To: design team
Subject: kick-off, robot vacuum and mop

A consumer brand has asked us to develop and build a household robot that vacuums hard floors and short carpet, and wipes the hard floors in the same pass. Its buyers have pets and little time. It sells in the middle of the market, so cost matters in every choice, but the top must stay glossy and unscratched for years. Plan for 100,000 a year.

**Where it goes.** It has to pass under furniture with 85 mm of clearance and between chair legs 370 mm apart, and cross door thresholds 18 mm high. It must find its way through a flat, return to its dock, stay off stairs and stop when lifted. A push of 5 N from furniture must be enough for it to notice. It should travel at 0.25 m/s or more.

**What it does.** It needs 2,500 Pa of suction, room for at least 250 ml of dust, and 370 ml of water with adjustable wetting. It should pick up dirt along skirting boards. One charge should last two hours. Rated power is 32 W.

**What it mates with.** The brand keeps its present dock and adapter: 19 V, 0.6 A. The dock's two contacts press up from below, 78 mm apart and 48 mm behind the point where the robot's nose stops. The adapter has a 5.5 by 2.1 mm barrel plug. Battery voltage is 14.8 V nominal, as in the brand's other cleaners, and the pack must comply with IEC 62133.

**Handling and care.** Empty mass is 3.5 kg at most. Owners must be able to empty dust, fill water and clear wound hair without tools, and change the battery with a screwdriver. Our service desk must be able to replace a worn drive unit without scrapping the body.

Processes and suppliers are open.

The designer's answer:

**Fitting everything into 75 mm**

Furniture and chair legs set the envelope. I choose a round body, 330 mm across and 75 mm high, so that it can turn on the spot beside a wall. I budget 3.0 kg empty. With 370 g of water the wheels, caster and pad carry about 33 N.

Thresholds call for large wheels. I take 71 mm, almost the full height. The tyre runs in a closed arch of the top shell with 1 mm of clearance, which leaves 0.95 mm of plastic under the lid. That is thin, but the lid is bonded over it. The lid is toughened glass, 2 mm thick, because glossy plastic would scratch. It costs 324 g of the budget.

The roller lies just behind the body's centre, between the wheels. The battery and main board go in front, and a container for dust and water fills a bay 200 mm wide at the rear. The battery is a block of four 18650 cells, 37.6 mm high, with the board lying above it.

I consider a separate water tank under a separate dust bin. An extra 2 mm floor and 1 mm of running clearance over 169 cm² would cost 51 ml of water, so the tank is welded under the dust box and both come out together.

The fan could sit in the body. Above the roller tunnel there are 27.5 mm up to the deck. The blower with its squeezed foam rings takes 27 mm, which leaves no room for a duct to its inlet. It goes into the container, on four spring contacts. The price is that the container can't be rinsed under a tap.

**Wheels that drop and come out as modules**

A motor in line with the axle, inboard of the tyre, would reach from y = 97 to 66 mm. The roller tunnel's ends stand at 76.5 and 80.3 mm. So the motor lies crosswise 54 mm ahead of the axle, and the gear case between them becomes the suspension arm. The sleeve round the motor is the arm's inner bearing, so the motor hardly moves as the arm swings.

A 19 N spring pulls on a horn 27 mm above the pivot: 19 × 27 / 54 = 9.5 N on each wheel. The arm swings 28 degrees, and 54 × sin 28° gives a 25 mm drop. A microswitch reports the dropped wheel. On a flat floor the arms rest on stops above the axles.

The gear train is 2 × 2.5 × 3 × 3.5 = 52.5 to 1. The 4,200 rpm motor gives 80 rpm, or 0.30 m/s. I allow 0.45 N m at the wheel as a peak. On the axle gear that is 0.45 / 0.0126 = 36 N. The 12-tooth pinion that drives it has the weaker teeth, and with a form factor of 0.3 their stress is 36 / (4.2 × 0.6 × 0.3) = 48 MPa. Moulded acetal yields at about 65 MPa, so it bears that for short peaks, though its life under repeated ones is to be tested, and the motor's bridge is limited to 0.5 A to protect it. The axle runs in two sintered bushes. With 16.5 N on a wheel the inner one takes 23 N from the weight alone, about 1 MPa; at peak torque the outer one takes up to 39 N, 1.6 MPa.

Each arm is carried by a wheel cover that screws into the underside. Four screws release the module from below, but the spring and plugs must first be undone from above, with the top shell off.

**Picking up dirt and hair**

The roller carries two TPE blades that skim the floor and two bristle strips that reach 0.8 mm into it. Its motor drives it at 6.5 to 1, about 1,100 rpm in use. The yellow guard hooks in at the front and releases at two finger clips. The roller then slides 5.9 mm off its square drive and lifts out, so hair is cleared without tools. Two steel wires across the mouth keep cables and fringes out of the roller.

Two side brushes reach 80 mm from their axes, 15 mm past the body's sides. Each has its own bought gearmotor, since a belt from the roller's level shaft would have to turn through a right angle.

Air passes through a 66 mm wide mouth and a rubber flap into the dust room, up through mesh and pleated filter, and down into the fan. A small pump lifts water into a channel with six drip holes above the pad. At its full 10 ml/min a tank lasts little more than half an hour, so long runs need a lower level.

**Sensing**

The bumper slides 3.5 mm. Two levers hold it out, each with a 3 N spring acting at 11 mm against 24 mm at the nose. That makes 2.7 N at first touch and about 3.3 N at full travel. Optical switches need no force of their own. A camera in the lid maps the rooms.

Three cliff sensors look down: one at the nose and one just ahead of each wheel, on its outer side. The front one lies 36 mm ahead of the caster's contact, which is 0.12 s at full speed. None looks backward, so the robot may reverse only over ground it has just crossed.

**Making and joining it**

At 100,000 a year steel moulds pay for nearly every plastic piece. ABS serves for shells and cases, nylon for hubs and caster, acetal for gears, and PC for windows. The shells' walls are 2.5 mm with 0.6 degrees of draft. The chassis needs slides for the suction mouth, the contact window and the two clip windows. Foam and felt seals are die-cut. Motors, blower, pump, camera and the protected battery pack are bought.

Leads to the side panels run over the roller tunnel and behind the wheel wells; those to the arms and bumper have slack. Every kind of socket that carries battery voltage has a series and pin count of its own. The leads into the top shell have service loops, so they can be plugged in with the shell held 100 mm above the chassis.

Wheel modules, roller drive, guard and container are built on the bench. The tank is welded before fan and pump go in. Then the chassis takes sensors, caster, modules, drives, board and container. The top shell closes it with eight screws, and bumper strip, battery, roller, guard and brushes follow.

**Check against the brief**

- Height: met for 85 mm, with 75.5 mm over the keys, and about 81.5 mm once the top is raised for the larger pack.
- Width: met, 331 mm over the bumper's ridge between legs 370 mm apart. The brushes bend.
- Mass: met on the 3.0 kg budget against 3.5 kg, to be confirmed by weighing. The larger cells that two hours call for add about 0.1 kg.
- Threshold of 18 mm: missed. The chin clears 14 mm. Even there, the sill's edge stands above the caster roller's axis, so the caster's bowl has to slide up it on a side that is 70 degrees steep there, and a wheel carrying half the weight needs 16.5 × 28.2 = 0.47 N m against 0.45, so it depends on caster and pad taking a share, and on the tyres' blocks catching the edge. To be tested. For 18 mm the chin and the underside ahead of the caster must lie above that height, and the bowl needs a flatter slope that reaches as far up. With the larger pack each wheel then needs 17 × 30.9 = 0.53 N m, for which current limit and gears have to be worked out anew.
- Speed: met for 0.25 m/s, with 0.30 m/s at the motor's rated speed and 0.28 m/s at the 75 rpm I allow under load.
- Dust: to be tested. The room holds about 285 ml if filled completely: 125 cm² by 35 mm, less about 150 ml for filter well, latch, filler neck and door. Only about 160 ml of that lies below the filter, so suction may drop before 250 ml are in. If it does, the filter well has to be made shallower.
- Water: met. 169 cm² × 22.6 mm, less 8 ml for channel, pipes and ramp, is about 374 ml. For this the tank's rear wall follows the body's edge. With a tighter curve of 124 mm radius the tank would hold about 356 ml, 4% too little.
- Wetting: the controller switches the pump, so the rate can be set. Even wetting is to be tested.
- Suction: missed at the 15,000 rpm I allow. The blower is rated at 2,500 Pa, but the rim of its 52 mm impeller then runs at 41 m/s, which gives 1.2 × 41² = 2,000 Pa at most. A faster blower must be chosen, with pressure in hand for filters and leaks. What remains at the floor is to be tested.
- Two hours: missed at full power. 14.8 V × 3.2 Ah = 47 Wh, or 1.5 hours at 32 W. Two hours need an average below 24 W. The pack must change to four 21700 cells of 5 Ah: 14.8 × 5 = 74 Wh, or 2.3 hours at 32 W. They need a larger bay, a top about 6 mm higher, still under 85 mm, and over eight hours of charging.
- Rated power: not shown, to be tested. The motors' ratings add up to 34 W, though they don't all run at full load, and the 3.3 V supply can add 2.6 W. The draw in use has to be worked out, and the controller must hold it to 32 W.
- 5 N touch: met from ahead by calculation. Blows near the bumper's ends are to be tested.
- Stairs, lifting, mapping and docking: sensors are in place, behaviour to be tested.
- Dock and adapter: met for contacts and plug. The plates are 78 mm apart, 48 mm behind the nose, and the side socket takes the plug. Whether the adapter's 11.4 W suffice is open: near full charge the pack takes 16.8 × 0.6 = 10.1 W, which leaves 1.3 W for the charger's losses and the controller. If these need more, the charging current must come down. The robot charges only with its main switch on.
- Battery: met for 14.8 V. IEC 62133 is to be proven on the bought pack.
- Skirting boards: the brushes reach past the sides. Pick-up is to be tested.
- Short carpet: to be tested, with the pad peeled off.
- Care: met for dust, water, roller and battery. The container pulls out by its latch key, and the battery cover has two screws. The side brushes spring onto split shafts, and the pull that frees them by hand is to be measured. The caster is held by a snap ring, and whether it comes out for cleaning without a tool is to be tested.
- Drive unit: met, replaceable as a module, though the top shell must come off first.
- Scratch resistance: glass chosen for it, to be tested. The keys and their insert are PC and stand 0.5 mm above the glass, so they need a hard coat.
- Cost: not costed. Moulds and bought parts must be priced before release.

**Sills, running time and suction**

The model that follows still has the low chin with the steep caster bowl and the present gears, and the 3.2 Ah pack. Both changes alter moulded pieces, so each of them holds up the release. The model also still has the blower at 15,000 rpm, and a faster one must be chosen before release.

design.py (build123d, millimetres) builds the pieces and their assembly, and ends with product, the parts list, where each made piece names the folder of its shop programs. Its other words: bodies: what moves as one, the first standing still; joins: how the copies of a body hold; joints: a tree, each at 0 in the pose drawn; stops: copies that meet at the end of a range; couples: gears, screws, belts and cables; followers: pushed along until they touch; rolls: how it runs on the floor; springs: their two ends; cables: drawn only; order: each copy with the way it comes from, and how far; show: about six seconds of the product at work; along: threaded on before the wire is fixed; limbs: a latch, tab or flap that bends as part of its piece; yearly: how many are made in a year; spec: the ratings, loads, sizes and flows of such a product; drives: what moves each axis; tools: tool points with their payload. Part 1 of 4:

FILE: design.py
"""It drives toward -x; its left side is -y."""
from functools import cache
from math import acos, atan2, cos, degrees, hypot, pi, radians, sin, sqrt, tan

from build123d import *


DRAFT = 0.6
LEAN = tan(radians(DRAFT))
WALL, FLOOR_T = 2.5, 3
PILOT_S, CLEAR_S = 1.75, 2.5  # holes for 2.2 thread-forming screws
PILOT_L, CLEAR_L = 2.3, 3.2  # holes for 2.9 thread-forming screws
BOSS_S, BOSS_L = 5.2, 6.6
SUNK_HEAD = 4.4  # countersunk 2.2 screws
SUNK = (SUNK_HEAD - CLEAR_S) / 2

# Body
BODY_R, FRONT_R, LID_R, BELLY_R, RISE = 165, 149, 150, 107, 8  # beyond BELLY_R the underside rises at this angle
FLOOR, NOSE, SEAM, TOP, GLASS_T, DECK_T = 10, 16, 26, 75, 2, 3
LID_Z = TOP - GLASS_T
DECK = LID_Z - DECK_T
SHELL_X, BUMPER_X = 13, 6  # where the rear wall begins and the bumper ends
SHELL_SCREWS = [(-115.5, 60), (-34, 60), (28, 146), (78, 124)]
COLUMN_TOP, COLUMN_D, COLUMN_BORE, COLUMN_MOUTH = 52.5, 11.4, 7.4, 10
PANEL_ANGLE, PANEL_HALF, PANEL_TOP, PANEL_MID = 67.6, 20.5, 62, 45
VENT_D, VENT_PITCH, VENT_FIELD = 2.4, 6, 33
RECESS_R, ROCKER_Z, JACK_Z = 160, 51.5, 36.5  # right-hand panel
SPEAKER_D, SPEAKER_R = 28, 160.8

# Lid, camera and keys
DISH_X, DISH_D = -23.5, 77
DISH_ROWS = [(TOP, -23.5, 32), (70, -20.1, 25.9), (66, -16.5, 19.5), (62, -11.3, 11.5), (60, -7.1, 5.9)]  # z, centre, radius
LENS_X, LENS_Z, LENS_D, LENS_TILT = 3, 66, 11, 35
CAMERA_SCREW, CAMERA_SEAT = (24, 12), 62
KEY_X, KEY_Y, KEY_D, KEY_TOP, KEY_TRAVEL, KEY_PLAY = -95, 12, 17, TOP + 0.5, 0.3, 0.3
INSERT_L, INSERT_W, LAMP_X = 52, 27, -89
KEY_BOARD_TOP, KEY_SCREW_X, TACT_H = 65, 13, 4.3

# Bumper; its chin clears sills up to 14 high
BUMPER_Z, LIP_R, BUMPER_TRAVEL = 25, 154, 3.5
WINDOW_X, WINDOW_TOP, RIDGE_TOP, RIDGE_R = -17, 59, 32, 166.2
LAP_Z, LAP_KEY, UPSTAND_TOP = 54, 12, 31  # the window bears on a lap above and an upstand below
STRIP_R, STRIP_Z, STRIP_END_Z, STRIP_SCREW_R, STRIP_ANGLES = 153, 14.5, 21, 157.2, (8.3, 38.8, 63.8, 88.2)
STRIP_COLUMN_D, STRIP_BORE, STRIP_COLUMN_TOP = 8.6, 5.6, 62
TAB_X, TAB_Y, TAB_Z, SLEEVE_D = -112, 80, 64.5, 5.6
TONGUE_X, TONGUE_Y, POST_X, POST_Y = (-28, -9), 143, (-22, -8), (144.6, 147.3)  # guides at the bumper's ends
LEVER_X, LEVER_Y, LEVER_Z, LEVER_T = -134, 47, 30, 3.5
LEVER_SPRING_Y, LEVER_SPRING_X, LEVER_SPRING_L, COIL_D = 36, -135, 17, 6
GATE_X, GATE_Z = -108, 26  # screw and seat of the optical switches

# Underside
CASTER_X, WELL_R, WELL_TOP = -117, 22, 36
SOCKET_Z, SOCKET_TOP, SOCKET_D, SWIVEL_D, SWIVEL_L = 31, 49.5, 12.6, 8, 4  # socket for the caster's two bushes
SWIVEL_Z = SOCKET_Z - 0.3  # the lower bush stands proud, and takes the thrust
CASTER_D, CASTER_W, TRAIL, STEM_D, STEM_Z = 20, 16, 6, 5, 23.7
STEM_GROOVE, GROOVE_D, GROOVE_W, RING_WIRE = SOCKET_TOP - STEM_Z, 3.4, 0.9, 0.8  # for the snap ring
PLATE_X, PLATE_Y, PLATE_L, PLATE_W, PLATE_T, PLATE_BEND, PLATE_TAB, PLATE_LEG = -118, 39, 19, 21, 0.4, 0.5, 6, 3
CLIFFS = [(147, 180), (151, 105.3), (151, -105.3)]  # radius, bearing
CLIFF_W, CLIFF_L, CLIFF_TOP, CLIFF_BAR = 9, 26, 27.5, 1.1
CELL_X, CELL_W, CELL_L, CELL_TOP, CELL_PAD = -66, 37.6, 70, 50.6, 1.5  # four 18650 cells in their sleeve, under a foam pad
LEAD_X, LEAD_Y, LEAD_TOP, LEAD_ROOM = -54, -40.3, 35, 10.6  # the bay runs on beside the pack, for lead, plug and fingers
HATCH_T, HATCH_SCREW, LABEL = 2, (-91, 24.5), (-34, -25, -49, 49)
HATCH_HOOK_Y, HATCH_HOOK_W, HATCH_HOOK_L = 22, 14, 3  # the cover's rear edge hooks over the floor
HATCH = [(-101, 21), (-101, -21), (-91, -48), (-44, -48), (-44, 48), (-91, 48)]
SEAT_D, SEAT_H, SEAT_BORE = 7, 3.6, 4.8  # sunk screw seats of the covers
BOARD_Z, BOARD_T = 54.5, 1.6
BOARD_SCREWS = [(-129, 12), (-66, 40.6)]

# Gears, module 0.6 with shifted teeth
MODULE, SHIFT, BACKLASH, PINION_TEETH = 0.6, 0.3, 0.1, 12
CLUSTER_TEETH, AXLE_TEETH, IDLER_TEETH, SOCKET_TEETH = (24, 30, 36), 42, 36, 26
GEAR_W, CLUSTER_W, PINION_W, SHAFT_D, PIN_D = 4.2, 9, 4.4, 2.3, 2
PINION_BORE, PIN_SEAT, PIN_L, PIN_Z, TRUNNION_D = SHAFT_D - 0.02, PIN_D + 0.1, 14, 0.95, 4.6
PIN_BOSS, PIN_BOSS_H, GEAR_HUB_R = 3.6, 1.5, 3.7
CASE_FLOOR, CASE_TOP, CASE_W, CASE_WALL, GEAR_Z = 2.2, 11.8, 14, 1.8, 2.5
OUTER_Z = GEAR_Z + CLUSTER_W
MOTOR_SCREW = 8.5  # M2.5 holes in the motors' faces, from the shaft


def centres(a, b):
    return MODULE * (a + b) / 2


# Wheels
WHEEL_D, TYRE_W, TYRE_Y, AXLE_X, RIM_R, TREAD_R, BLOCKS, DISHED = 71, 20, 97, 6, 30.5, 33.2, 18, 3
AXLE_Z = WHEEL_D / 2
TRAIN = [sum(centres(PINION_TEETH, z) for z in (*CLUSTER_TEETH, AXLE_TEETH)[:n]) for n in (1, 2, 3, 4)]
ARM_L, ARM_R, ARM_Y, ARM_DROP = TRAIN[3], 15.5, 118, 28
PIVOT_X = AXLE_X - ARM_L
ARM_SCREWS = [(17, 11.6), (17, -11.6), (ARM_L + 17.2, 0)]
HORN_Z, HORN_FRONT, HORN_TOP, PEG_D, STUB_D, STUB_L = 27, -5, 32.5, 4, 5, 8.5
STOP_X = PIVOT_X + HORN_Z * sin(radians(ARM_DROP)) + STUB_D / 2  # where the horn's stub ends its swing
JOURNAL_R, JOURNAL_L, WHEEL_MOTOR_D, WHEEL_MOTOR_L = 14.2, 20, 24.4, 31
LAND_Y, LAND_R = (99, 106), JOURNAL_R + 0.02  # the arm's inner bearing, greased
SPIGOT_D, SPIGOT_L, PILLAR_Y, PILLAR_W = 8, 3.2, (132.2, 135.3), 13.4  # its outer bearing
ARCH_R = WHEEL_D / 2 + 1.05
AXLE_D, AXLE_END_D, BUSH_D, BUSH_L, BUSH_Z, BUSH_SUNK, HUB_BOSS, HUB_SEAT = 6, 5, 9, 4, -6, 1, 14.7, 6.8
CAP_SCREWS, CAP_Z, CAP_T, DOWEL_D, DOWEL_H = [(-68.5, 108), (-30, 89)], 33, 3.6, 4.8, 1.4
ANCHOR_X, ANCHOR_D, SPRING_Y, SPRING_D, SPRING_WIRE = 48, 5.4, 125, 7.7, 1.1
SPRING_Z = AXLE_Z + HORN_Z
SPRING_X = PIVOT_X - (PEG_D + SPRING_WIRE) / 2  # its loops go round the far sides of peg and post
SPRING_L = ANCHOR_X + (ANCHOR_D + SPRING_WIRE) / 2 - SPRING_X
WELL_IN, WELL_OUT, WELL_REAR, WELL_WALL = TYRE_Y - 1.8, 135, 42.5, 2.1
WHEEL_WELL = [(-52, WELL_IN), (WELL_REAR, WELL_IN), (WELL_REAR, 118.5), (28, 118.5), (28, WELL_OUT), (-52, WELL_OUT)]
WHEEL_HATCH = [(-69, 73, 12), (-22, 73, 4), (-22, WELL_IN), (-37.5, WELL_IN), (-37.5, 117.6), (-49, 117.6), (-49, 132.1), (-41.2, 132.1), (-41.2, 134.6),
               (-26.5, 134.6), (-26.5, 142.6, 1.5), (-51.5, 135.5), (-55, 135.5), (-64, 132.2), (-73, 126, 2), (-73, 100)]
WHEEL_HATCH_SCREWS = [(-66, 89), (-26, 79), (-68.5, 122.5), (-30.2, 138)]
LUG_H = 4.2  # the lugs' height above the underside
KERB_TOP, FRONT_TOP = 56, 60
LIFT_X, LIFT_Y, LIFT_H, LIFT_SEAT = STOP_X + 3.45, 108, 5.8, 56.4  # wheel-drop switches

# Side brushes
BRUSH_X, BRUSH_Y, BRUSH_R, DOME_R, BRUSH_ANGLES = -90, 100, 80, 30, (171, 184)
BRUSH_HUB_R, BRUSH_Z, BRUSH_TOP, ARM_ROOT_Z, ARM_TIP_R, DROOP, SQUARE = 12, 2.3, 9.4, 6.8, 31, 5.5, 5
TUFT_D, TUFT_DEPTH = 2.2, 6
GEARBOX_Z, GEARBOX_TOP, GEARBOX_REACH, GEARBOX_EAR = 20, 31, 16, (15, 14)

# Roller, its drive and its guard
ROLLER_X, ROLLER_Z, CORE_R, CORE_HALF, CORE_BORE, TWIST = 20, 19, 10, 69.5, 13.4, 56
BLADE_R, BRISTLE_R = ROLLER_Z - 0.05, ROLLER_Z + 0.8  # the blades skim the floor, and the bristles bend on it
BLADE_ANGLE, CHANNEL_DEPTH, CHANNEL_FLARE, BAND_W, BAND_R, KEYWAY = 45, 1.4, 32, 3, CORE_R - 0.6, (2.4, 0.9)
KEYWAY_ANGLE = TWIST / 2 + 45
TUNNEL_R, TUNNEL_Y, END_CAP_R, END_CAP_Y = 21, 74, 7, 84.5
DRIVE_SQUARE, SQUARE_L, ROLLER_SHIFT = 5.8, 6, 5.9  # the roller goes in so far off its drive, and slides home
DRIVE_Y, DRIVE_ANGLE, DRIVE_EAR_Z, DRIVE_SCREWS = 77, 44, 30, [(37.5, 83), (45.5, 83)]
DRIVE_TRAIN = [centres(PINION_TEETH, CLUSTER_TEETH[2])]
DRIVE_TRAIN += [DRIVE_TRAIN[0] + centres(PINION_TEETH, IDLER_TEETH)]
DRIVE_TRAIN += [DRIVE_TRAIN[1] + centres(IDLER_TEETH, SOCKET_TEETH)]
DRIVE_X = ROLLER_X - DRIVE_TRAIN[2] * cos(radians(DRIVE_ANGLE))
DRIVE_Z = ROLLER_Z + DRIVE_TRAIN[2] * sin(radians(DRIVE_ANGLE))
ROLLER_MOTOR_D, ROLLER_MOTOR_L, SADDLE_Y = 27.6, 38, 46
GUARD_X, GUARD_Y, GUARD_Z, GUARD_T, GUARD_MOUTH = (-9.2, 50.7), 93, 4, 2, (0, 38)
FRONT_HOOKS, HOOK_W, HOOK_T, CATCH_Z = (-60, 0, 60), 10, 1.3, 20
CLIPS, CLIP_W, CLIP_X, CLIP_TOP, CLIP_CATCH, CLIP_TAB = (-45, 45), 20, 44, 28, 13, 2
WIRE_Y, WIRE_X, WIRE_D = 25, (-3, 40), 1.2
WIRE_BEND, WIRE_Z, WIRE_TURN, WIRE_TAIL = 1.6, 2.4, 1.2, 2
LIP_SCREW_X, LIP_SCREWS = 46.3, (-67, -20, 20, 67)
MOUTH_Y, MOUTH_Z = (-21, 45), (34, 44)

# Container
BAY_X, BAY_TOP, BIN_X, BIN_Y, FLARE_X, FLARE_ANGLE = 54, 56, 55.65, 100, 90, 60
BIN_Z, BIN_T, BIN_TOP, BAY_ROOF, BIN_OUT = 28, 2, 65.3, 68, 150
TANK_R, TANK_Y, TANK_Z, PAD_X, PAD_Y = 160.5, 97, 3, 62, 116  # the pad leaves the shell's rear screws free
BULKHEAD_Y, WELL_X, WELL_Y, WELL_Z, FILTER_Y, FILTER_Z = -28, (66, 122), (-78.2, 60), 57, -20, 46
HINGE_Y, HINGE_Z, TROUGH_Y, LID_SWING = -86.5, 63.9, -96, 140
SEAL_W, SEAL_H, SEAL_GAP, LID_SEAL_Z, FILTER_SEAL_Z = 3, 4, 2.15, 59.2, 50  # foam squeezed by 28%
DOOR_X, DOOR_T, DOOR_Y, DOOR_SWING, GRIP = BIN_X + 0.2, 2.4, (BULKHEAD_Y + 1.2, 95.8), 180, (65, 91, 37, 58)
DOOR_AXIS = (DOOR_X + DOOR_T / 2, BIN_TOP - DOOR_T / 2 - 0.1)
INLET_Z, FLAP_T, FLAP_SWING = (MOUTH_Z[0] + 1, MOUTH_Z[1]), 0.5, 70
BIN_SCREWS = [(60.2, -90.5), (70, 95.4), (130, BULKHEAD_Y), (100.5, -110), (100.5, 110), (157.4, -30), (157.4, 30)]
DIRECTOR = 0.35  # ridges for ultrasonic welding, drawn before they melt down
NIPPLE_D, HOSE_L, PIPE_END = 4.4, 8, (TANK_Z + 2.5, TANK_Z + 6.5)  # sleeves of 4 x 6 hose; where suction and outlet pipe end
FAN_X, FAN_Y, FAN_D, FAN_Z, FAN_H, FAN_INLET = 104, -63, 64, 32, 23, 30
EXHAUST_ANGLE, EXHAUST_Z = -38, 47
PUMP_PORTS, FILLER, FILLER_D = [(65, -38), (73, -38)], (135, 52), 12
PLUG_TAB, PLUG_PEG, PLUG_DISH, LID_DISH, DISH_DEPTH = 12, -17, 19.5, (82, 106, 64.5, 81), 5  # finger room at plug and lid
DRIP_X, DRIP_HALF, DRIP_HOLES = PUMP_PORTS[1][0], 90, (-80, -48, -16, 16, 48, 80)
LATCH_X, LATCH_HALF, LATCH_Z, LATCH_TRAVEL, LATCH_PEG_X = (149, 161), 14.7, 52, 2.5, 154.5
CONTACT_Y, CONTACT_Z, CONTACT_W, CONTACT_H = -72, 48, 20, 6


# ---------------------------------------------------------------- sketches and features

def pair(x, y):
    return [(x, -y), (x, y)]


def pairs(points):
    return [p for x, y in points for p in pair(x, y)]


def sided(points, side):
    return [(x, side * y) for x, y in points][::side]


def polar(r, angle):
    return (r * cos(radians(angle)), r * sin(radians(angle)))


def wall_r(z):
    """Radius of the outer wall, which leans in above the seam."""
    return BODY_R - (z - SEAM) * LEAN


def rect(x0, x1, y0, y1, r=0):
    with BuildSketch() as s:
        with Locations(((x0 + x1) / 2, (y0 + y1) / 2)):
            RectangleRounded(abs(x1 - x0), abs(y1 - y0), r) if r else Rectangle(abs(x1 - x0), abs(y1 - y0))
    return s.sketch


def discs(points, d):
    with BuildSketch() as s:
        with Locations(*points):
            Circle(d / 2)
    return s.sketch


def disc(d):
    return discs([(0, 0)], d)


def slot(a, b, w):
    a, b = Vector(a), Vector(b)
    with BuildSketch() as s:
        with Locations((a + b) / 2):
            SlotCenterToCenter((b - a).length, w, rotation=Vector(1, 0).get_signed_angle(b - a, Vector(0, 0, 1)))
    return s.sketch


def outline(points, grow=0):
    """A polygon; a third figure rounds that corner."""
    area = sum(a[0] * b[1] - a[1] * b[0] for a, b in zip(points, [*points[1:], points[0]]))
    points = points if area > 0 else points[::-1]
    with BuildSketch() as s:
        Polygon(*[p[:2] for p in points], align=None)
        for x, y, r in (p for p in points if len(p) == 3):
            fillet(s.vertices().sort_by_distance((x, y, 0))[0], r)
        if grow:
            offset(amount=grow, kind=Kind.INTERSECTION)
    return s.sketch


def pad(sketches, z0, z1, draft=DRAFT, mode=Mode.ADD, on=Plane.XY):
    """Extrudes from z0 to z1 above the plane, narrowing toward z1."""
    solids = []
    for face in (f for s in (sketches if isinstance(sketches, list) else [sketches]) for f in s.faces()):
        face, way = face if face.normal_at().Z > 0 else -face, Vector(0, 0, abs(z1 - z0))
        solid = Solid.extrude_taper(face, way, draft) if draft else Solid.extrude(face, way)
        solids.append((solid if z1 > z0 else solid.mirror(Plane.XY)).moved(on.offset(z0).location))
    if mode != Mode.PRIVATE:
        add(solids, mode=mode)
    return solids


def pocket(sketches, z0, z1, draft=DRAFT, on=Plane.XY):
    pad(sketches, z0, z1, draft, Mode.SUBTRACT, on)


def bores(points, d, z0, z1, on=Plane.XY):
    pocket(discs(points, d), z0, z1, 0, on)


def pilots(points, d, mouth, end):
    """Cored holes for thread-forming screws."""
    pocket(discs(points, d), mouth, end)


def lead_ins(points, d, mouth, end):
    """Mouths of 45 degrees on holes of that diameter."""
    turned([(0, mouth), (d / 2 + abs(end - mouth), mouth), (d / 2, end), (0, end)], points, Mode.SUBTRACT)


def turned(profile, at=((0, 0),), mode=Mode.ADD):
    """Revolves a profile of (radius, z) about upright axes."""
    solid = Solid.revolve(outline(profile).face().moved(Plane.XZ.location), 360, Axis.Z)
    solids = [solid.moved(Location(p)) for p in at]
    if mode != Mode.PRIVATE:
        add(solids, mode=mode)
    return solids


ACROSS = Plane(origin=(0, 0, 0), x_dir=(1, 0, 0), z_dir=(0, -1, 0))  # sketch in x and z; heights run along -y


def vault(x, z, r, y0, y1, foot):
    """A round-topped tunnel along y, with draft on its sides and ends."""
    spread = (z - foot) * 2 * LEAN
    with BuildPart() as p:
        with BuildSketch(ACROSS.offset(-y0)):
            with BuildLine():
                ThreePointArc((x - r, z), (x, z + r), (x + r, z))
                Polyline((x + r, z), (x + r + spread, foot), (x - r - spread, foot), (x - r, z))
            make_face()
        extrude(amount=y1 - y0, dir=(0, 1, 0))
        pad(rect(x - r - 5, x + r + 5, y0 + 0.01, y1 - 0.01), foot, z + r + 1, mode=Mode.INTERSECT)
    return p.part


def honeycomb(rows, pitch=VENT_PITCH):
    """Hole centres: so many in each row."""
    return [((i - (n - 1) / 2) * pitch, (k - (len(rows) - 1) / 2) * pitch * sin(pi / 3)) for k, n in enumerate(rows) for i in range(n)]


def radial(angle, z=0):
    """Sketch plane whose heights run outward from the body's axis."""
    return Plane(origin=(0, 0, z), x_dir=(*polar(1, angle + 90), 0), z_dir=(*polar(1, angle), 0))


# ---------------------------------------------------------------- chassis

def cliff_frames():
    return [Rot(0, 0, a) * Pos(r, 0) for r, a in CLIFFS]


def cliff_plan(grow):
    return rect(-CLIFF_W / 2 - grow, CLIFF_W / 2 + grow, -CLIFF_L / 2 - grow, CLIFF_L / 2 + grow, max(2 + grow, 0.6))


def cliff_halves(grow):
    return cliff_plan(grow) - rect(-CLIFF_W, CLIFF_W, grow - CLIFF_BAR / 2, CLIFF_BAR / 2 - grow)


def body_plan(inset, lobes=False):
    """Full width behind the bumper's ends, set back ahead of them."""
    with BuildSketch() as s:
        Circle(FRONT_R - inset)
        add(rect(SHELL_X + inset, 180, -180, 180))
        if lobes:
            add([f * cliff_plan(WALL - inset) for f in cliff_frames()])
    return s.sketch


def bay_plan(grow, front):
    """The container's plan, open to the rear."""
    y, x = BIN_Y + grow, FLARE_X - grow * tan(radians(FLARE_ANGLE / 2))
    far = (x + (175 - y) / tan(radians(FLARE_ANGLE)), 175)
    half = [(front, y), (x, y), far, (200, 175)]
    return outline(half + sided(half, -1))


@cache
def belly_z(x, y):
    return FLOOR + max(hypot(x, y) - BELLY_R, 0) * tan(radians(RISE))


@cache
def belly(t):
    """The underside up to the seam, t inside its skin: flat in the middle, then a shallow cone with two domes."""
    knee = FRONT_R + 3
    with BuildPart() as p:
        turned([(0, FLOOR + t), (BELLY_R, FLOOR + t, 55), (knee - t / 4, belly_z(knee, 0) + t), (BODY_R - 2.5 - 0.8 * t, 21.5 + 0.76 * t), (BODY_R - 0.05 - t, 24 + 0.56 * t), (BODY_R - t, SEAM), (0, SEAM)])
        turned([(0, FLOOR + t), (DOME_R - 10 - t / 3, FLOOR + t, 18 - t), (DOME_R + 1 - t / 3, NOSE + t + 1.5), (0, NOSE + t + 1.5)], pair(BRUSH_X, BRUSH_Y))
        pad(body_plan(t, True), SEAM, 0, mode=Mode.INTERSECT)
    return p.part


def stand_on_floor():
    """Cuts off what reaches through the underside."""
    with BuildPart(mode=Mode.PRIVATE) as below:
        pad(rect(-190, 190, -190, 190), 0, SEAM, 0)
        add(belly(1), mode=Mode.SUBTRACT)
    add(below.part, mode=Mode.SUBTRACT)


@cache
def floor_skin():
    with BuildPart() as p:
        add(belly(0))
        add(belly(FLOOR_T), mode=Mode.SUBTRACT)
    return p.part


def plate_frames():
    """The charging plates lie in the cone of the underside."""
    frames = []
    for x, y in pair(PLATE_X, PLATE_Y):
        bearing = degrees(atan2(y, x))
        frames.append(Pos(x, y, belly_z(x, y)) * Rot(0, 0, bearing) * Rot(0, -RISE, 0) * Rot(0, 0, -bearing))
    return frames


def plate_slot(frame, end):
    at = (frame * Pos(end * (PLATE_L / 2 - PLATE_T / 2), 0, FLOOR_T / 2)).position
    return Pos(at.X, at.Y) * rect(-end * 1.1, end * 0.5, -PLATE_TAB / 2 - 0.1, PLATE_TAB / 2 + 0.1)


def wheel_lugs(side):
    """What the chassis holds out over a wheel cover's screws, and the height of each one's underside."""
    front, rear, outer, finger = sided(WHEEL_HATCH_SCREWS, 1)
    plans = [slot(front, (front[0] - 9, front[1] + 3), 8.6), slot(rear, (rear[0] + 5, rear[1] - 5), 8.6), slot(outer, (outer[0] - 6, outer[1] - 2), 8.4),
             rect(finger[0] - 9, finger[0] + 7, WELL_OUT - 1, finger[1] + 5)]
    return [(plan if side > 0 else mirror(plan, Plane.XZ, mode=Mode.PRIVATE), belly_z(*screw) + LUG_H) for plan, screw in zip(plans, WHEEL_HATCH_SCREWS)]


def wheel_hatch(side, grow):
    """A wheel cover's plan."""
    return outline([(p[0], side * p[1], *p[2:]) for p in WHEEL_HATCH], grow)


def hatch_hooks(x0, x1, grow=0):
    return [rect(x0, x1, y - HATCH_HOOK_W / 2 - grow, y + HATCH_HOOK_W / 2 + grow) for y in (-HATCH_HOOK_Y, HATCH_HOOK_Y)]


def cell_bay(grow, beside=0):
    return rect(CELL_X - CELL_W / 2 - 0.7 - grow, CELL_X + CELL_W / 2 + 0.7 + grow, -CELL_L / 2 - 0.9 - grow - beside, CELL_L / 2 + 0.9 + grow, 1.2 + grow)


def hatch_plan(grow):
    with BuildSketch() as s:
        add(outline([(x, y, 3) for x, y in HATCH], grow))
        add(discs([(CASTER_X, 0)], 2 * (WELL_R + WALL - min(grow, 0))), mode=Mode.SUBTRACT)
    return s.sketch


def strip_screws():
    return pairs(polar(STRIP_SCREW_R, 180 - a) for a in STRIP_ANGLES)


def gearbox_screws():
    return pairs((BRUSH_X + s * GEARBOX_EAR[0], BRUSH_Y - GEARBOX_EAR[1]) for s in (-1, 1))


def tunnel(grow):
    """It is longer at the idle end, where the roller slides off its drive."""
    return vault(ROLLER_X, ROLLER_Z, TUNNEL_R + grow, -CORE_HALF - 2.4 - ROLLER_SHIFT - grow, TUNNEL_Y + grow, FLOOR - 1)


def chassis_cores():
    """Everything that is hollowed from below."""
    free = dict(mode=Mode.PRIVATE)
    under, seat, edge = FLOOR - 1, SWIVEL_D / 2 - 0.03, HATCH[3][0]
    caster_well = [(0, under), (WELL_R, under), (WELL_R - (WELL_TOP - under) * LEAN, WELL_TOP), (SOCKET_D / 2, WELL_TOP), (SOCKET_D / 2 - 0.1, SOCKET_Z),
                   (seat + 0.4, SOCKET_Z), (seat, SOCKET_Z + 0.4), (seat, SWIVEL_Z + SWIVEL_L), (0, SWIVEL_Z + SWIVEL_L)]
    return [
        tunnel(0),
        vault(ROLLER_X, ROLLER_Z, END_CAP_R + 0.1, WELL_WALL + 0.3 - WELL_IN, -TUNNEL_Y + 2, under),
        vault(ROLLER_X, ROLLER_Z, 5.5, TUNNEL_Y - 2, DRIVE_Y + 0.2, under),
        *pad(rect(ROLLER_X + TUNNEL_R + WALL, BAY_X - 3, -TUNNEL_Y, TUNNEL_Y), under, MOUTH_Z[0] - WALL, **free),
        *turned(caster_well, [(CASTER_X, 0)], **free),
        *pad(cell_bay(0), under, CELL_TOP, **free),
        *pad(cell_bay(-0.05, LEAD_ROOM), under, LEAD_TOP, **free),
        *pad(hatch_plan(0.2), under, FLOOR + HATCH_T, 0, **free),
        *pad(hatch_hooks(edge - 4, edge + 0.15, 0.5), under, FLOOR + FLOOR_T + HATCH_T + 1.6, 0, **free),
        *pad(discs(pair(*HATCH_SCREW), SEAT_D + 0.4), under, FLOOR + SEAT_H, **free),
        *[core for s in (-1, 1) for plan, z in wheel_lugs(s) for core in pad(plan & wheel_hatch(s, 0.3), under, z, 0, **free)],
        *pad(discs(pairs(SHELL_SCREWS), COLUMN_BORE), under, COLUMN_TOP - WALL, **free),
        *[core for at in pairs(SHELL_SCREWS) for core in pad(discs([at], COLUMN_MOUTH), under, belly_z(*at) + 3.5, **free)],
        *pad(discs(pair(ANCHOR_X, SPRING_Y), 5), under, SPRING_Z - 10, **free),
        *pad(discs(pair(*BOARD_SCREWS[1]), 4.6), under, BOARD_Z - 12, **free),
    ]


def chassis_slides(reach):
    """Suction mouth, latch windows and contact window, drawn out through the bay."""
    on, free = Plane.YZ, dict(mode=Mode.PRIVATE)
    grow = (reach - BAY_X) * LEAN
    mouth = rect(MOUTH_Y[0] - grow, MOUTH_Y[1] + grow, MOUTH_Z[0] - grow, MOUTH_Z[1] + grow, 3)
    windows = [rect(y - CLIP_W / 2 - 0.6, y + CLIP_W / 2 + 0.6, CLIP_CATCH, CLIP_CATCH + 4) for y in CLIPS] + [contact_window()]
    return pad(mouth, reach, ROLLER_X + 3, on=on, **free) + pad(windows, BAY_X - 3.4, reach, 0, on=on, **free)


def contact_window():
    return rect(CONTACT_Y - CONTACT_W / 2, CONTACT_Y + CONTACT_W / 2, CONTACT_Z - CONTACT_H / 2, CONTACT_Z + CONTACT_H / 2)


def make_chassis():
    root = FLOOR + 0.5
    with BuildPart() as p:
        # Roller tunnel, duct and the bay's walls
        add([tunnel(WALL), vault(ROLLER_X, ROLLER_Z, END_CAP_R + WALL, 0.5 - WELL_IN, -TUNNEL_Y, FLOOR - 1)])
        pad(rect(ROLLER_X + TUNNEL_R - 4, BAY_X - 1, -TUNNEL_Y - 2.2, TUNNEL_Y + 2.2), root, MOUTH_Z[0])
        pad(rect(ROLLER_X, BAY_X - 1, MOUTH_Y[0] - WALL, MOUTH_Y[1] + WALL), MOUTH_Z[0] - 0.5, MOUTH_Z[1] + 2.2)
        pad(rect(BAY_X - 3, BAY_X, -BIN_Y, BIN_Y), FLOOR, BAY_TOP)
        with BuildPart():
            pad(bay_plan(0.2, BAY_X - 2), root, BIN_Z - 0.1)
            pad(disc(2 * BODY_R - 6), root, BIN_Z, mode=Mode.INTERSECT)
        # Lip that locates the top shell
        with BuildPart():
            turned([(BODY_R - 4.6, 21), (BODY_R - 2.7, 21), (BODY_R - 2.8, SEAM + 2), (BODY_R - 4.5, SEAM + 2)])
            pad(rect(SHELL_X + 5, FLARE_X + 3, -180, 180), 20, SEAM + 3, mode=Mode.INTERSECT)
        # Caster well, battery bay and the ledges of the covers
        pad(discs([(CASTER_X, 0)], 2 * (WELL_R + WALL)), root, WELL_TOP + WALL)
        pad(discs([(CASTER_X, 0)], SOCKET_D), WELL_TOP + 1, SOCKET_TOP)
        pad(cell_bay(2.3), root, CELL_TOP + 1.9)
        pad(cell_bay(2.25, LEAD_ROOM), root, LEAD_TOP + 2.2)
        pad(outline(HATCH, WALL), root, FLOOR + HATCH_T + 2.2, 0)
        pad(discs(pair(*HATCH_SCREW), SEAT_D + 4), FLOOR + 1, FLOOR + SEAT_H + 1.8)
        pad(discs(pair(*HATCH_SCREW), BOSS_S), FLOOR + 1, FLOOR + SEAT_H + 6)
        # Rims and lugs of the wheel hatches
        for s in (-1, 1):
            with BuildPart():
                pad(outline([(-72, s * 70.4, 14.5), (-19.4, s * 70.4, 6.5), (-19.4, s * 94), (-60, s * 94), (-60, s * 131), (-76, s * 127), (-76, s * 100)]), root, 21.5)
                pocket(wheel_hatch(s, 0.3), FLOOR, SEAM, 0)
            for (plan, z), (x, y) in zip(wheel_lugs(s), WHEEL_HATCH_SCREWS):
                pad(plan, root, z + 2.4, 0)
                pad(discs([(x, s * y)], BOSS_S), z, z + 6)
        # Front wall behind the bumper and floor ribs
        with BuildPart():
            turned([(FRONT_R - 2.7, SEAM - 1), (FRONT_R - 0.1, SEAM - 1), (FRONT_R - 0.5, FRONT_TOP - 0.2), (FRONT_R - 2.3, FRONT_TOP - 0.2)])
            pad([rect(-160, -78, s * 55, s * 140) for s in (-1, 1)], SEAM - 1, FRONT_TOP, mode=Mode.INTERSECT)
        pad([rect(CELL_X + 20, ROLLER_X - TUNNEL_R - 1, y - 0.8, y + 0.8) for y in (-46, -30, -14, 14, 30)] + [rect(-26.8, -25.2, -46, SADDLE_Y)], root, 21)
        ties = [SHELL_SCREWS[:2], [SHELL_SCREWS[1], (SHELL_SCREWS[1][0], 0)], [SHELL_SCREWS[2], (SHELL_SCREWS[2][0], 137)]]
        pad([slot(*sided(ends, s), 2) for ends in ties for s in (-1, 1)], root, 40)
        pad([slot(*sided([SHELL_SCREWS[3], end], s), 2) for end in ((ANCHOR_X, SPRING_Y), (SHELL_SCREWS[3][0], BIN_Y)) for s in (-1, 1)], root, BIN_Z - 1)
        # Walls of the wheel wells
        inner, rear = WELL_IN - WELL_WALL, WELL_REAR + WALL
        kerb = [(-21.3, inner), (rear, inner), (rear, 121), (30.5, 121), (30.5, WELL_OUT + WALL), (-39.5, WELL_OUT + WALL), (-39.5, 133), (-21.3, 133)]
        pad([outline(sided(kerb, s)) for s in (-1, 1)], root, KERB_TOP)
        # Posts on which the bumper's ends slide
        pad([rect(*POST_X, s * POST_Y[0], s * POST_Y[1]) for s in (-1, 1)], root, TAB_Z - 0.2)
        pad([rect(sum(POST_X) / 2 - 1, sum(POST_X) / 2 + 1, s * 136, s * (POST_Y[0] + 1)) for s in (-1, 1)], root, KERB_TOP - 1)
        # Columns and bosses
        pad(discs(pairs(SHELL_SCREWS), COLUMN_D), root, COLUMN_TOP)
        for at in pairs(SHELL_SCREWS):
            pad(discs([at], COLUMN_MOUTH + 4), root, belly_z(*at) + 5.7)
        pad(discs(pair(ANCHOR_X, SPRING_Y), 9), root, SPRING_Z - 1.5)
        pad([slot((44.2, s * 120.2), (ANCHOR_X, s * SPRING_Y), 3) for s in (-1, 1)], root, KERB_TOP - 1)  # ties the spring's post to the wheel well
        pad(discs(pair(ANCHOR_X, SPRING_Y), ANCHOR_D), SPRING_Z - 2, DECK - 0.3)  # the deck keeps the spring's loop on this post
        pad(discs(pair(*BOARD_SCREWS[0]), BOSS_L), WELL_TOP + 1, BOARD_Z)
        pad(discs(pair(*BOARD_SCREWS[1]), 8.4), root, BOARD_Z)
        pad(discs(gearbox_screws(), BOSS_L), root, GEARBOX_TOP - 2)
        pad(discs(DRIVE_SCREWS, BOSS_L), root, DRIVE_EAR_Z)
        pad(discs(pair(LEVER_X, LEVER_Y), 8), root, LEVER_Z - 0.1)
        pad([Pos(LEVER_X, s * LEVER_Y) * Rot(0, 0, -19 * s) * rect(-5, 0, -3.4, 3.4) for s in (-1, 1)], root, SEAM - 0.1)  # joins that boss to the front wall
        pad(discs(pair(LEVER_X, LEVER_Y), SLEEVE_D), LEVER_Z - 1, LEVER_Z + LEVER_T + 0.2)
        pad(discs(pair(GATE_X, LEVER_Y), BOSS_S), root, GATE_Z)
        pad([f * cliff_plan(2) for f in cliff_frames()], root, SEAM)
        # Seats of the lever springs, the roller motor and the guard's hooks
        end = LEVER_SPRING_X + LEVER_SPRING_L
        seat = [(end - 6, -4.9), (end + 2, -4.9), (end + 2, 4.9), (end - 6, 4.9), (end - 6, 3.1), (end - 0.15, 3.1), (end - 0.15, -3.1), (end - 6, -3.1)]
        pad([Pos(0, s * LEVER_SPRING_Y) * outline(seat) for s in (-1, 1)], root, LEVER_Z + 5)
        pad([rect(end - 4, end - 2.2, s * LEVER_SPRING_Y - 4, s * LEVER_SPRING_Y + 4) for s in (-1, 1)], root, LEVER_Z + LEVER_T / 2 - COIL_D / 2 - 0.1)
        with BuildPart():
            pad(rect(DRIVE_X - 10, DRIVE_X + 11, SADDLE_Y - 1.1, SADDLE_Y + 1.1), root, DRIVE_Z - 10.5)
            bores([(DRIVE_X, DRIVE_Z)], ROLLER_MOTOR_D + 0.1, -60, 0, ACROSS)
        pad([rect(GUARD_X[0] - 2.4, GUARD_X[0] - 0.1, y - HOOK_W / 2, y + HOOK_W / 2) for y in FRONT_HOOKS], root, CATCH_Z)
        stand_on_floor()
        add(floor_skin())
        add(chassis_cores() + chassis_slides(BAY_X + 1), mode=Mode.SUBTRACT)
        # Openings
        pocket(bay_plan(TANK_Y + 0.7 - BIN_Y, BAY_X - 0.2), BIN_Z, 0)
        pocket([outline(sided(WHEEL_WELL, s), 0.2) for s in (-1, 1)], KERB_TOP + 0.5, 0)
        pocket([wheel_hatch(s, 0.3) - [plan for plan, _ in wheel_lugs(s)] for s in (-1, 1)], SEAM + 0.5, 0, 0)
        pocket(hatch_hooks(HATCH[3][0] - 0.5, HATCH[3][0] + HATCH_HOOK_L + 1, 0.5), FLOOR + FLOOR_T, FLOOR + FLOOR_T + HATCH_T + 1.6, 0)
        pocket(rect(*LABEL, 1), FLOOR, FLOOR + 0.3, 0)
        pocket(rect(ROLLER_X - 14, ROLLER_X + 13.5, DRIVE_Y - 0.2, DRIVE_Y + CASE_W + 0.4), FLOOR + FLOOR_T + 1, FLOOR - 1, 0)
        pocket([f * cliff_halves(0) for f in cliff_frames()], SEAM, FLOOR)
        pad([f * rect(1 - CLIFF_W / 2, CLIFF_W / 2 - 1, -CLIFF_BAR / 2, CLIFF_BAR / 2) for f in cliff_frames()], SEAM, CLIFF_TOP - 0.1)  # keeps the emitter's light off the receiver
        pocket([rect(GUARD_X[0] - 0.1, GUARD_X[0] + 3, y - HOOK_W / 2 - 0.5, y + HOOK_W / 2 + 0.5) for y in FRONT_HOOKS], FLOOR - 1, FLOOR + FLOOR_T + 1, 0)
        for f in plate_frames():
            pocket(rect(-13, 10.4, -14, 14, 1), -1, PLATE_T, 0, Plane(f))
            pocket([plate_slot(f, end) for end in (-1, 1)], FLOOR - 1, NOSE + 6, 0)
            # The bridge between the slots, round which the plate's tabs are bent
            pad(rect(PLATE_T - PLATE_L / 2, PLATE_L / 2 - PLATE_T, PLATE_T, FLOOR_T - 0.1, PLATE_BEND), -PLATE_TAB, PLATE_TAB, 0, on=Plane(f * ACROSS.location))
        pocket(rect(LEAD_X - 5.05, LEAD_X + 5.05, LEAD_Y - 2.1, LEAD_Y + 2.1), LEAD_TOP - 1, LEAD_TOP + 3, 0)  # 10.1 x 4.2 cut-out for the battery's connector
        # Holes
        pocket(discs([(CASTER_X, 0)], STEM_D + 1.4), SOCKET_TOP, SOCKET_Z)
        bores([(CASTER_X, 0)], SWIVEL_D - 0.06, SOCKET_TOP, SOCKET_TOP - SWIVEL_L)
        lead_ins([(CASTER_X, 0)], SWIVEL_D - 0.06, SOCKET_TOP, SOCKET_TOP - 0.4)
        bores(pair(BRUSH_X, BRUSH_Y), 9, FLOOR - 1, NOSE)
        bores(pairs(SHELL_SCREWS), CLEAR_L, COLUMN_TOP - 3, COLUMN_TOP)
        for points, top, depth in ((pair(ANCHOR_X, SPRING_Y), DECK - 0.3, 14), (pairs(BOARD_SCREWS), BOARD_Z, 10),
                                   (gearbox_screws(), GEARBOX_TOP - 2, 11), (DRIVE_SCREWS, DRIVE_EAR_Z, 17), (pair(LEVER_X, LEVER_Y), LEVER_Z + LEVER_T + 0.2, 15)):
            pilots(points, PILOT_L, top, top - depth)
        pilots(pair(GATE_X, LEVER_Y), PILOT_S, GATE_Z, GATE_Z - 7)
        bores(pair(*HATCH_SCREW), PILOT_S, FLOOR, FLOOR + SEAT_H + 6)
        for x, y in WHEEL_HATCH_SCREWS:
            bores(pair(x, y), PILOT_S, FLOOR, belly_z(x, y) + LUG_H + 6)
    return p.part


def screw_seats(points, face, top):
    """Sunk seats for pan heads, from a cover's face up to what it is screwed to."""
    pad(discs(points, SEAT_D), face + 1, top)
    pocket(discs(points, SEAT_BORE), face - 3, top - 1.6)
    bores(points, CLEAR_S, face, top)


def make_battery_cover():
    edge = HATCH[3][0] - 0.1
    with BuildPart() as p:
        pad(hatch_plan(-0.1), 0, HATCH_T, 0)
        screw_seats(pair(*HATCH_SCREW), 0, SEAT_H)
        hook = [(edge - 2.4, 1), (edge, 1), (edge, FLOOR_T + 0.03), (edge + HATCH_HOOK_L - 0.6, FLOOR_T + 0.03), (edge + HATCH_HOOK_L, FLOOR_T + 0.6), (edge + HATCH_HOOK_L, FLOOR_T + HATCH_T), (edge - 2.2, FLOOR_T + HATCH_T, 1)]
        for y in (-HATCH_HOOK_Y, HATCH_HOOK_Y):
            pad(outline(hook), y - HATCH_HOOK_W / 2, y + HATCH_HOOK_W / 2, 0, on=ACROSS)
        pocket(rect(-84, -52, -31, 31, 2), 0, 0.2, 0)  # label field
    return p.part


def make_battery_pad():
    with BuildPart() as p:
        pad(rect(-14, 14, -8, 8, 2), 0, CELL_PAD, 0)
    return p.part


def pillar_bore(reach):
    return pad(discs([(PIVOT_X, AXLE_Z)], SPIGOT_D + 0.2), PILLAR_Y[0] - 0.5, PILLAR_Y[1] + reach, 0, Mode.PRIVATE, ACROSS)


def make_left_wheel_cover():
    """The wheel module's base: arm, cap and switch go in and come out with it."""
    root, caps, half = FLOOR + 0.5, sided(CAP_SCREWS, -1), PILLAR_W / 2
    with BuildPart() as p:
        # Cradle of the inner bearing, bosses of its cap and pillar of the outer bearing
        pad([rect(CAP_SCREWS[0][0] - 2, PIVOT_X + 10.3, -y, -y - 2.2) for y in (LAND_Y[0], LAND_Y[1] - 2.2)], root, AXLE_Z - 9)
        bores([(PIVOT_X, AXLE_Z)], 2 * LAND_R, ARM_Y - JOURNAL_L, ARM_Y, ACROSS)
        pad(discs(caps, BOSS_L), root, CAP_Z)
        pad(discs(caps, DOWEL_D), CAP_Z, CAP_Z + DOWEL_H)
        pad([slot(sided(CAP_SCREWS, -1)[0], (PIVOT_X - 12, -80), 1.8), slot((PIVOT_X - 12, -80), (PIVOT_X - 12, -LAND_Y[0] - 1), 1.8)], root, 20)
        with BuildPart():
            pad(rect(PIVOT_X - half, PIVOT_X + half, -PILLAR_Y[0], -PILLAR_Y[1]), root + 4, AXLE_Z + half)
            pad(outline([(PIVOT_X - 9, root), (PIVOT_X + 9, root), (PIVOT_X + 9, AXLE_Z + half, 8.5), (PIVOT_X - 9, AXLE_Z + half, 8.5)]), 0, 150, 0, Mode.INTERSECT, ACROSS)
        stand_on_floor()
        with BuildPart():
            add(belly(0))
            add(Pos(0, 0, FLOOR_T) * belly(0), mode=Mode.SUBTRACT)
            pad(wheel_hatch(-1, 0), FLOOR - 1, SEAM, mode=Mode.INTERSECT)
        add(pillar_bore(1), mode=Mode.SUBTRACT)
        pilots(caps, PILOT_L, CAP_Z + DOWEL_H, CAP_Z - 16)
        for x, y in sided(WHEEL_HATCH_SCREWS, -1):
            screw_seats([(x, y)], belly_z(x, y), belly_z(x, y) + LUG_H)
    return p.part


def make_right_wheel_cover():
    with BuildPart() as p:
        add(mirror(make_left_wheel_cover(), Plane.XZ, mode=Mode.PRIVATE))
    return p.part


def plate_tab():
    """Height of a tab above the plate's face before it is bent over."""
    return FLOOR_T - PLATE_BEND + pi / 2 * (PLATE_BEND + PLATE_T / 2) + PLATE_LEG


def charging_plate(bent_over):
    """Its two tabs pass through the floor, and are bent inward after fitting."""
    half, outer = PLATE_L / 2, PLATE_BEND + PLATE_T
    tip = half - outer - PLATE_LEG
    tab = [(half, FLOOR_T + PLATE_T, outer), (tip, FLOOR_T + PLATE_T), (tip, FLOOR_T), (half - PLATE_T, FLOOR_T, PLATE_BEND)] if bent_over else [(half, plate_tab()), (half - PLATE_T, plate_tab())]
    side = [(half, 0, outer), *tab, (half - PLATE_T, PLATE_T, PLATE_BEND)]
    with BuildPart() as p:
        pad(rect(-PLATE_W / 2, PLATE_W / 2, -half + outer + 0.6, half - outer - 0.6, 1.5), 0, PLATE_T, 0)
        pad(outline(side + [(-q[0], *q[1:]) for q in side[::-1]]), -PLATE_TAB / 2, PLATE_TAB / 2, 0, on=Plane.YZ)
    return p.part


def make_charging_plate():
    return charging_plate(True)


def make_cliff_window():
    """Two cups, for emitter and receiver; the chassis's black bar stands between them."""
    high, inner = SEAM - NOSE, CLIFF_W / 2 - 1.3
    with BuildPart() as p:
        pad(cliff_halves(-0.05), high, 0)
        pad(cliff_plan(0.9), high, CLIFF_TOP - NOSE, 0)
        pocket([rect(-inner, inner, s * 1.75, s * (CLIFF_L / 2 - 1.3), 0.8) for s in (-1, 1)], CLIFF_TOP - NOSE, 1.3)
        pocket(rect(-inner - 0.6, inner + 0.6, -CLIFF_BAR / 2 - 0.05, CLIFF_BAR / 2 + 0.05), high, CLIFF_TOP - NOSE, 0)
    return p.part


# ---------------------------------------------------------------- top shell

def shoulder(t):
    """The side wall's upper edge, t inside the skin."""
    return [(wall_r(69.5) - t, 69.5 - 0.4 * t, 3.5 - t), (BODY_R - 5.2 - 0.45 * t, TOP - t, 3.5 - t)]


@cache
def crown(t):
    """The top shell as one solid, t inside its skin."""
    with BuildPart() as p:
        deck = LID_Z - t * DECK_T / WALL
        turned([(0, SEAM), (BODY_R - t, SEAM), *shoulder(t), (LID_R + 0.4 + t, TOP - t), (LID_R + 0.4 + t, deck), (0, deck)])
        pad(body_plan(t), SEAM, TOP + 1, mode=Mode.INTERSECT)
    return p.part


def panel_outline(grow):
    half, top = PANEL_HALF + grow, PANEL_TOP + grow
    return outline([(-half - 0.7, SEAM - 4), (half + 0.7, SEAM - 4), (half, top, 5), (-half, top, 5)])


def shell_notches():
    """What is open from below: the front, the bay, the panels' notches and the ways of the bumper's tabs."""
    free = dict(mode=Mode.PRIVATE)
    return [
        *pad(rect(-200, SHELL_X - 0.5, -200, 200), SEAM - 4, FRONT_TOP, **free),
        *pad(bay_plan(1, BAY_X), SEAM - 4, BAY_ROOF, **free),
        *pad([rect(-160, TAB_X, s * TAB_Y - 7, s * TAB_Y + 7) for s in (-1, 1)], 58, TAB_Z + 3, **free),
        *pad([rect(TONGUE_X[0] - 1, TONGUE_X[1] + BUMPER_TRAVEL + 1, s * (TONGUE_Y - 3), s * 160) for s in (-1, 1)], 58, TAB_Z + 3, **free),
        *[n for s in (-1, 1) for n in pad(panel_outline(0), BODY_R - 4.6, BODY_R + 10, 0, on=radial(s * PANEL_ANGLE), **free)],
    ]


def key_screws():
    return [(KEY_X + s * KEY_SCREW_X, 0) for s in (-1, 1)]

def make_top_shell():
    root = DECK + 0.5
    with BuildPart() as p:
        add(crown(0))
        add(crown(WALL), mode=Mode.SUBTRACT)
        # The bay's walls hang from the deck
        with BuildPart():
            pad(bay_plan(3.9, BAY_X - 2.7), root + 3, BIN_Z + 1)
            pocket(rect(BAY_X - 5, BAY_X + 1, -BIN_Y - 9, BIN_Y + 9), SEAM, BAY_TOP + 0.2)
            pocket(bay_plan(0.5, BAY_X + 0.5), BAY_ROOF - 1, root + 4, 0)
            add(crown(1), mode=Mode.INTERSECT)
        add(shell_notches(), mode=Mode.SUBTRACT)
        # Runners that hold the container down, and keepers for its latch
        pad([rect(BAY_X, 125, s * 94.2, s * 95.8) for s in (-1, 1)], root, BIN_TOP + 2.3)
        pad([rect(LATCH_X[1] - 0.35, 162.3, s * 11, s * 16) for s in (-1, 1)], TOP - 4.5, BAY_ROOF)
        # Bosses, sleeves and ribs
        pad(discs(pairs(SHELL_SCREWS), BOSS_L), root, COLUMN_TOP)
        pad(discs(pair(TAB_X, TAB_Y), 9), root, TAB_Z + WALL + 0.2)
        pad(discs(pair(TAB_X, TAB_Y), SLEEVE_D), root, TAB_Z - 0.2)
        pad(discs(pair(*CAMERA_SCREW), BOSS_S), root, CAMERA_SEAT)
        pad(discs(key_screws(), BOSS_S), root, KEY_BOARD_TOP)
        # Closed wheel arches, and the arms' upper stops straight above the axles
        for s in (-1, 1):
            inside = rect(AXLE_X - 29.2, WELL_REAR + 0.2, s * WELL_IN, s * (ARM_Y + 0.2))
            with BuildPart():
                pad(rect(AXLE_X - 31.2, WELL_REAR + WALL, s * (WELL_IN - WELL_WALL), s * (ARM_Y + 2.4)), root, KERB_TOP + 0.2)
                pad(inside, KERB_TOP, root, mode=Mode.SUBTRACT)
                pocket(rect(AXLE_X - 35, AXLE_X - 27, s * 90, s * 125), KERB_TOP, KERB_TOP + 3, 0)
            pad([rect(AXLE_X - 8, AXLE_X + 8, s * y, s * (y + 2.2)) for y in (ARM_Y + 0.15, ARM_Y + CASE_TOP)], root, AXLE_Z + ARM_R)
            bores([(AXLE_X, AXLE_Z)], 2 * ARCH_R, -s * (WELL_IN + 0.3), -s * (ARM_Y - 0.1), ACROSS)
        pad(rect(DRIVE_X - 6, DRIVE_X + 6, SADDLE_Y - 1, SADDLE_Y + 1), root, DRIVE_Z + ROLLER_MOTOR_D / 2 + 0.05)
        pad([Rot(0, 0, s * PANEL_ANGLE) * rect(157, 160.8, y - 0.8, y + 0.8) for s in (-1, 1) for y in (-16.6, 16.6)], TOP - 2.4, 56)
        pad([Rot(0, 0, s * PANEL_ANGLE) * rect(158, 162, y - 0.7, y + 0.7) for s in (-1, 1) for y in (-16.6, 16.6)], TOP - 3.8, PANEL_TOP + 0.3)
        # Openings under the lid
        bores([(DISH_X, 0)], DISH_D - 8, DECK - 1, TOP)
        bores(pair(KEY_X, KEY_Y), KEY_D + 2.6, DECK - 1, TOP)
        bores([(LAMP_X, 0)], 3.4, DECK - 1, TOP)
        pilots(pairs(SHELL_SCREWS), PILOT_L, COLUMN_TOP, DECK)
        bores(pair(TAB_X, TAB_Y), PILOT_L, TAB_Z - 1, LID_Z)
        pilots(pair(*CAMERA_SCREW), PILOT_S, CAMERA_SEAT, DECK)
        pilots(key_screws(), PILOT_S, KEY_BOARD_TOP, DECK + 1.5)
    return p.part


def panel_blank():
    """A piece of the side wall that faces +x, with a flange behind each side."""
    inner = lambda z: wall_r(z) - WALL
    turned([(inner(SEAM), SEAM), (BODY_R, SEAM), (wall_r(65), 65), (inner(65), 65)])
    for s in (-1, 1):
        with BuildPart(mode=Mode.PRIVATE) as root:
            turned([(inner(29) - 1, 29), (inner(29) + 1, 29), (inner(56) + 1, 56), (inner(56) - 1, 56)])
            pad(rect(s * 18, s * 23.5, 20, 70), 100, 200, 0, Mode.INTERSECT, Plane.YZ)
        add(root.part)
    pad(panel_outline(-0.2), 100, 200, 0, Mode.INTERSECT, Plane.YZ)
    for s in (-1, 1):
        with BuildPart(mode=Mode.PRIVATE) as flange:
            turned([(inner(29) - 1.5, 29), (inner(29) - 0.05, 29), (inner(56) - 0.05, 56), (inner(56) - 1.5, 56)])
            pad(rect(s * 18, s * 23.5, 20, 70), 100, 200, 0, Mode.INTERSECT, Plane.YZ)
        add(flange.part)


def make_speaker_panel():
    on = radial(0, PANEL_MID)
    with BuildPart() as p:
        panel_blank()
        pad(disc(SPEAKER_D + 3.2), BODY_R - 2.4, SPEAKER_R - 3, on=on)  # seat of the loudspeaker
        pocket(disc(SPEAKER_D + 0.2), SPEAKER_R - 4, SPEAKER_R, 1, on)
        pocket(disc(SPEAKER_D - 1.2), SPEAKER_R - 1, BODY_R - 2.8, 1, on)
        bores(honeycomb([3, 4, 5, 4, 3]), VENT_D, SPEAKER_R, BODY_R + 1, on)
        with BuildPart(mode=Mode.SUBTRACT):  # shallow field round the holes
            turned([(BODY_R - 0.25, SEAM), (BODY_R + 1, SEAM), (BODY_R + 1, 65), (wall_r(65) - 0.25, 65)])
            pad(disc(VENT_FIELD), 150, 170, 0, Mode.INTERSECT, on)
    return p.part


def make_switch_panel():
    on = radial(0)
    with BuildPart() as p:
        panel_blank()
        pad(rect(-14.6, 14.6, 28.4, 61.4, 4), BODY_R - 1.5, RECESS_R - 2, on=on)
        pocket(rect(-13, 13, 30, 59.8, 2.5), BODY_R + 1, RECESS_R, on=on)
        pocket(rect(-9.55, 9.55, ROCKER_Z - 6.4, ROCKER_Z + 6.4), RECESS_R - 3, RECESS_R, 0, on)  # 19 x 12.7 snap-in rocker
        bores([(0, JACK_Z)], 8.2, RECESS_R - 3, RECESS_R, on)  # M8 barrel socket
    return p.part


def insert_plan(grow=0):
    half = (INSERT_L - INSERT_W) / 2
    return slot((0, -half), (0, half), INSERT_W + 2 * grow)


def make_lid_glass():
    with BuildPart() as p:
        turned([(0, 0), (LID_R, 0), (LID_R, GLASS_T - 0.5), (LID_R - 0.5, GLASS_T), (0, GLASS_T)])
        bores([(DISH_X, 0)], DISH_D + 0.6, 0, 4)
        pocket(Pos(KEY_X, 0) * insert_plan(0.3), 0, 4, 0)
    return p.part


def lens_plane():
    """Its heights run from the lens window into the camera."""
    return Plane(origin=(LENS_X, 0, LENS_Z), x_dir=(0, 1, 0), z_dir=(cos(radians(LENS_TILT)), 0, -sin(radians(LENS_TILT))))


def make_camera_dish():
    with BuildPart() as p:
        pad(discs([(DISH_X, 0)], DISH_D), LID_Z, TOP, 0)
        for grow, drop, mode in ((1.5, 1.6, Mode.ADD), (0, -0.02, Mode.SUBTRACT)):
            loft([Pos(x, 0, z - drop) * disc(2 * (r + grow)) for z, x, r in DISH_ROWS], mode=mode)
        bores([(0, 0)], LENS_D, -2.5, 4, lens_plane())
    return p.part


def make_lens_window():
    with BuildPart() as p:
        turned([(0, -0.5), (2, -0.5), (2.6, 0), (4, 0), (4.3, -0.4), (LENS_D / 2 - 0.08, -0.4), (LENS_D / 2 - 0.08, 1.6), (0, 1.6)])
    return p.part


def make_key_insert():
    with BuildPart() as p:
        pad(insert_plan(), 0, KEY_TOP - LID_Z - 1, 0)
        pad(insert_plan(), KEY_TOP - LID_Z - 1, KEY_TOP - LID_Z, 68)  # bevel
        pocket(discs(pair(0, KEY_Y), KEY_D + 0.45), KEY_TOP - LID_Z, 0)
        bores([(LAMP_X - KEY_X, 0)], 2.1, 0, KEY_TOP - LID_Z)
    return p.part


def make_key():
    r, top, stem = KEY_D / 2, KEY_TOP - LID_Z, KEY_BOARD_TOP + TACT_H - LID_Z
    with BuildPart() as p:
        turned([(0, stem), (1.4, stem), (1.5, top - 1.5), (r - 1.4, top - 1.5), (r - 1.3, -1.2 - KEY_PLAY), (r + 1, -1.2 - KEY_PLAY), (r + 1, -KEY_PLAY), (r, -KEY_PLAY), (r - 0.05, top, 0.4), (0, top)])
    return p.part


def make_light_guide():
    with BuildPart() as p:
        turned([(0, -5), (1.4, -5), (1.5, 0), (1.02, 0), (0.98, KEY_TOP - LID_Z), (0, KEY_TOP - LID_Z)])
    return p.part


# ---------------------------------------------------------------- bumper

def window_outline(grow):
    """The window, seen from the side."""
    return outline([(-200, BUMPER_Z - 4), (WINDOW_X + 0.6 + grow, BUMPER_Z - 4), (WINDOW_X + grow, WINDOW_TOP, 7), (-200, WINDOW_TOP)])


def window_lap(grow):
    """The wall's inner half, which runs on down behind the window; a gap at the front keys the window."""
    mid = lambda z: wall_r(z) - WALL / 2 + grow
    with BuildPart() as p:
        turned([(wall_r(LAP_Z) - WALL - 4 * grow, LAP_Z - 3 * grow), (mid(LAP_Z) - 0.12, LAP_Z - 3 * grow), (mid(LAP_Z), WINDOW_TOP + 0.5), (wall_r(WINDOW_TOP + 0.5) - WALL - 4 * grow, WINDOW_TOP + 0.5)])
        pad([rect(-200, WINDOW_X + 1, s * (LAP_KEY / 2 - 2 * grow), s * 200) for s in (-1, 1)], WINDOW_TOP + 1, LAP_Z - 1, mode=Mode.INTERSECT)
    return p.part


def make_bumper():
    with BuildPart() as p:
        turned([(wall_r(BUMPER_Z), BUMPER_Z), *shoulder(0), (LIP_R, TOP), (LIP_R, TOP - WALL), *shoulder(WALL)[::-1], (wall_r(BUMPER_Z) - WALL, BUMPER_Z)])
        pad(rect(-200, BUMPER_X, -200, 200), BUMPER_Z, TOP + 1, mode=Mode.INTERSECT)
        pocket(window_outline(0), -200, 200, 0, ACROSS)
        add(window_lap(0))
        pad(discs(strip_screws(), BOSS_S), TOP - 2, STRIP_COLUMN_TOP)
        pilots(strip_screws(), PILOT_S, STRIP_COLUMN_TOP, TOP - WALL - 0.5)
        # Two slotted tabs hold it, and two tongues guide its ends
        with BuildPart():
            turned([(100, TAB_Z), (LIP_R + WALL - 0.15, TAB_Z), (LIP_R + WALL, TOP - 2), (LIP_R + 0.04, TOP - 2), (LIP_R - 0.05, TAB_Z + WALL), (100, TAB_Z + WALL)])
            tabs = [rect(-170, TAB_X + 7, s * (TAB_Y - 6), s * (TAB_Y + 6), 4) for s in (-1, 1)]
            pad(tabs + [rect(*TONGUE_X, s * TONGUE_Y, s * 170, 2) for s in (-1, 1)], TOP, TAB_Z - 1, mode=Mode.INTERSECT)
        pocket([slot((TAB_X - BUMPER_TRAVEL + 0.2, y), (TAB_X - 0.2, y), SLEEVE_D + 0.4) for y in (-TAB_Y, TAB_Y)], TAB_Z, TAB_Z + WALL, 0)
    return p.part


def make_bumper_window():
    with BuildPart() as p:
        turned([(wall_r(BUMPER_Z) - WALL, BUMPER_Z), (RIDGE_R - 0.7, BUMPER_Z), (RIDGE_R, BUMPER_Z + 0.7), (RIDGE_R - 0.1, RIDGE_TOP - 1.2), (wall_r(RIDGE_TOP), RIDGE_TOP),
                (wall_r(65), 65), (wall_r(65) - WALL, 65)])
        pad(window_outline(-0.15), -200, 200, 0, Mode.INTERSECT, ACROSS)
        add(window_lap(0.05), mode=Mode.SUBTRACT)
    return p.part
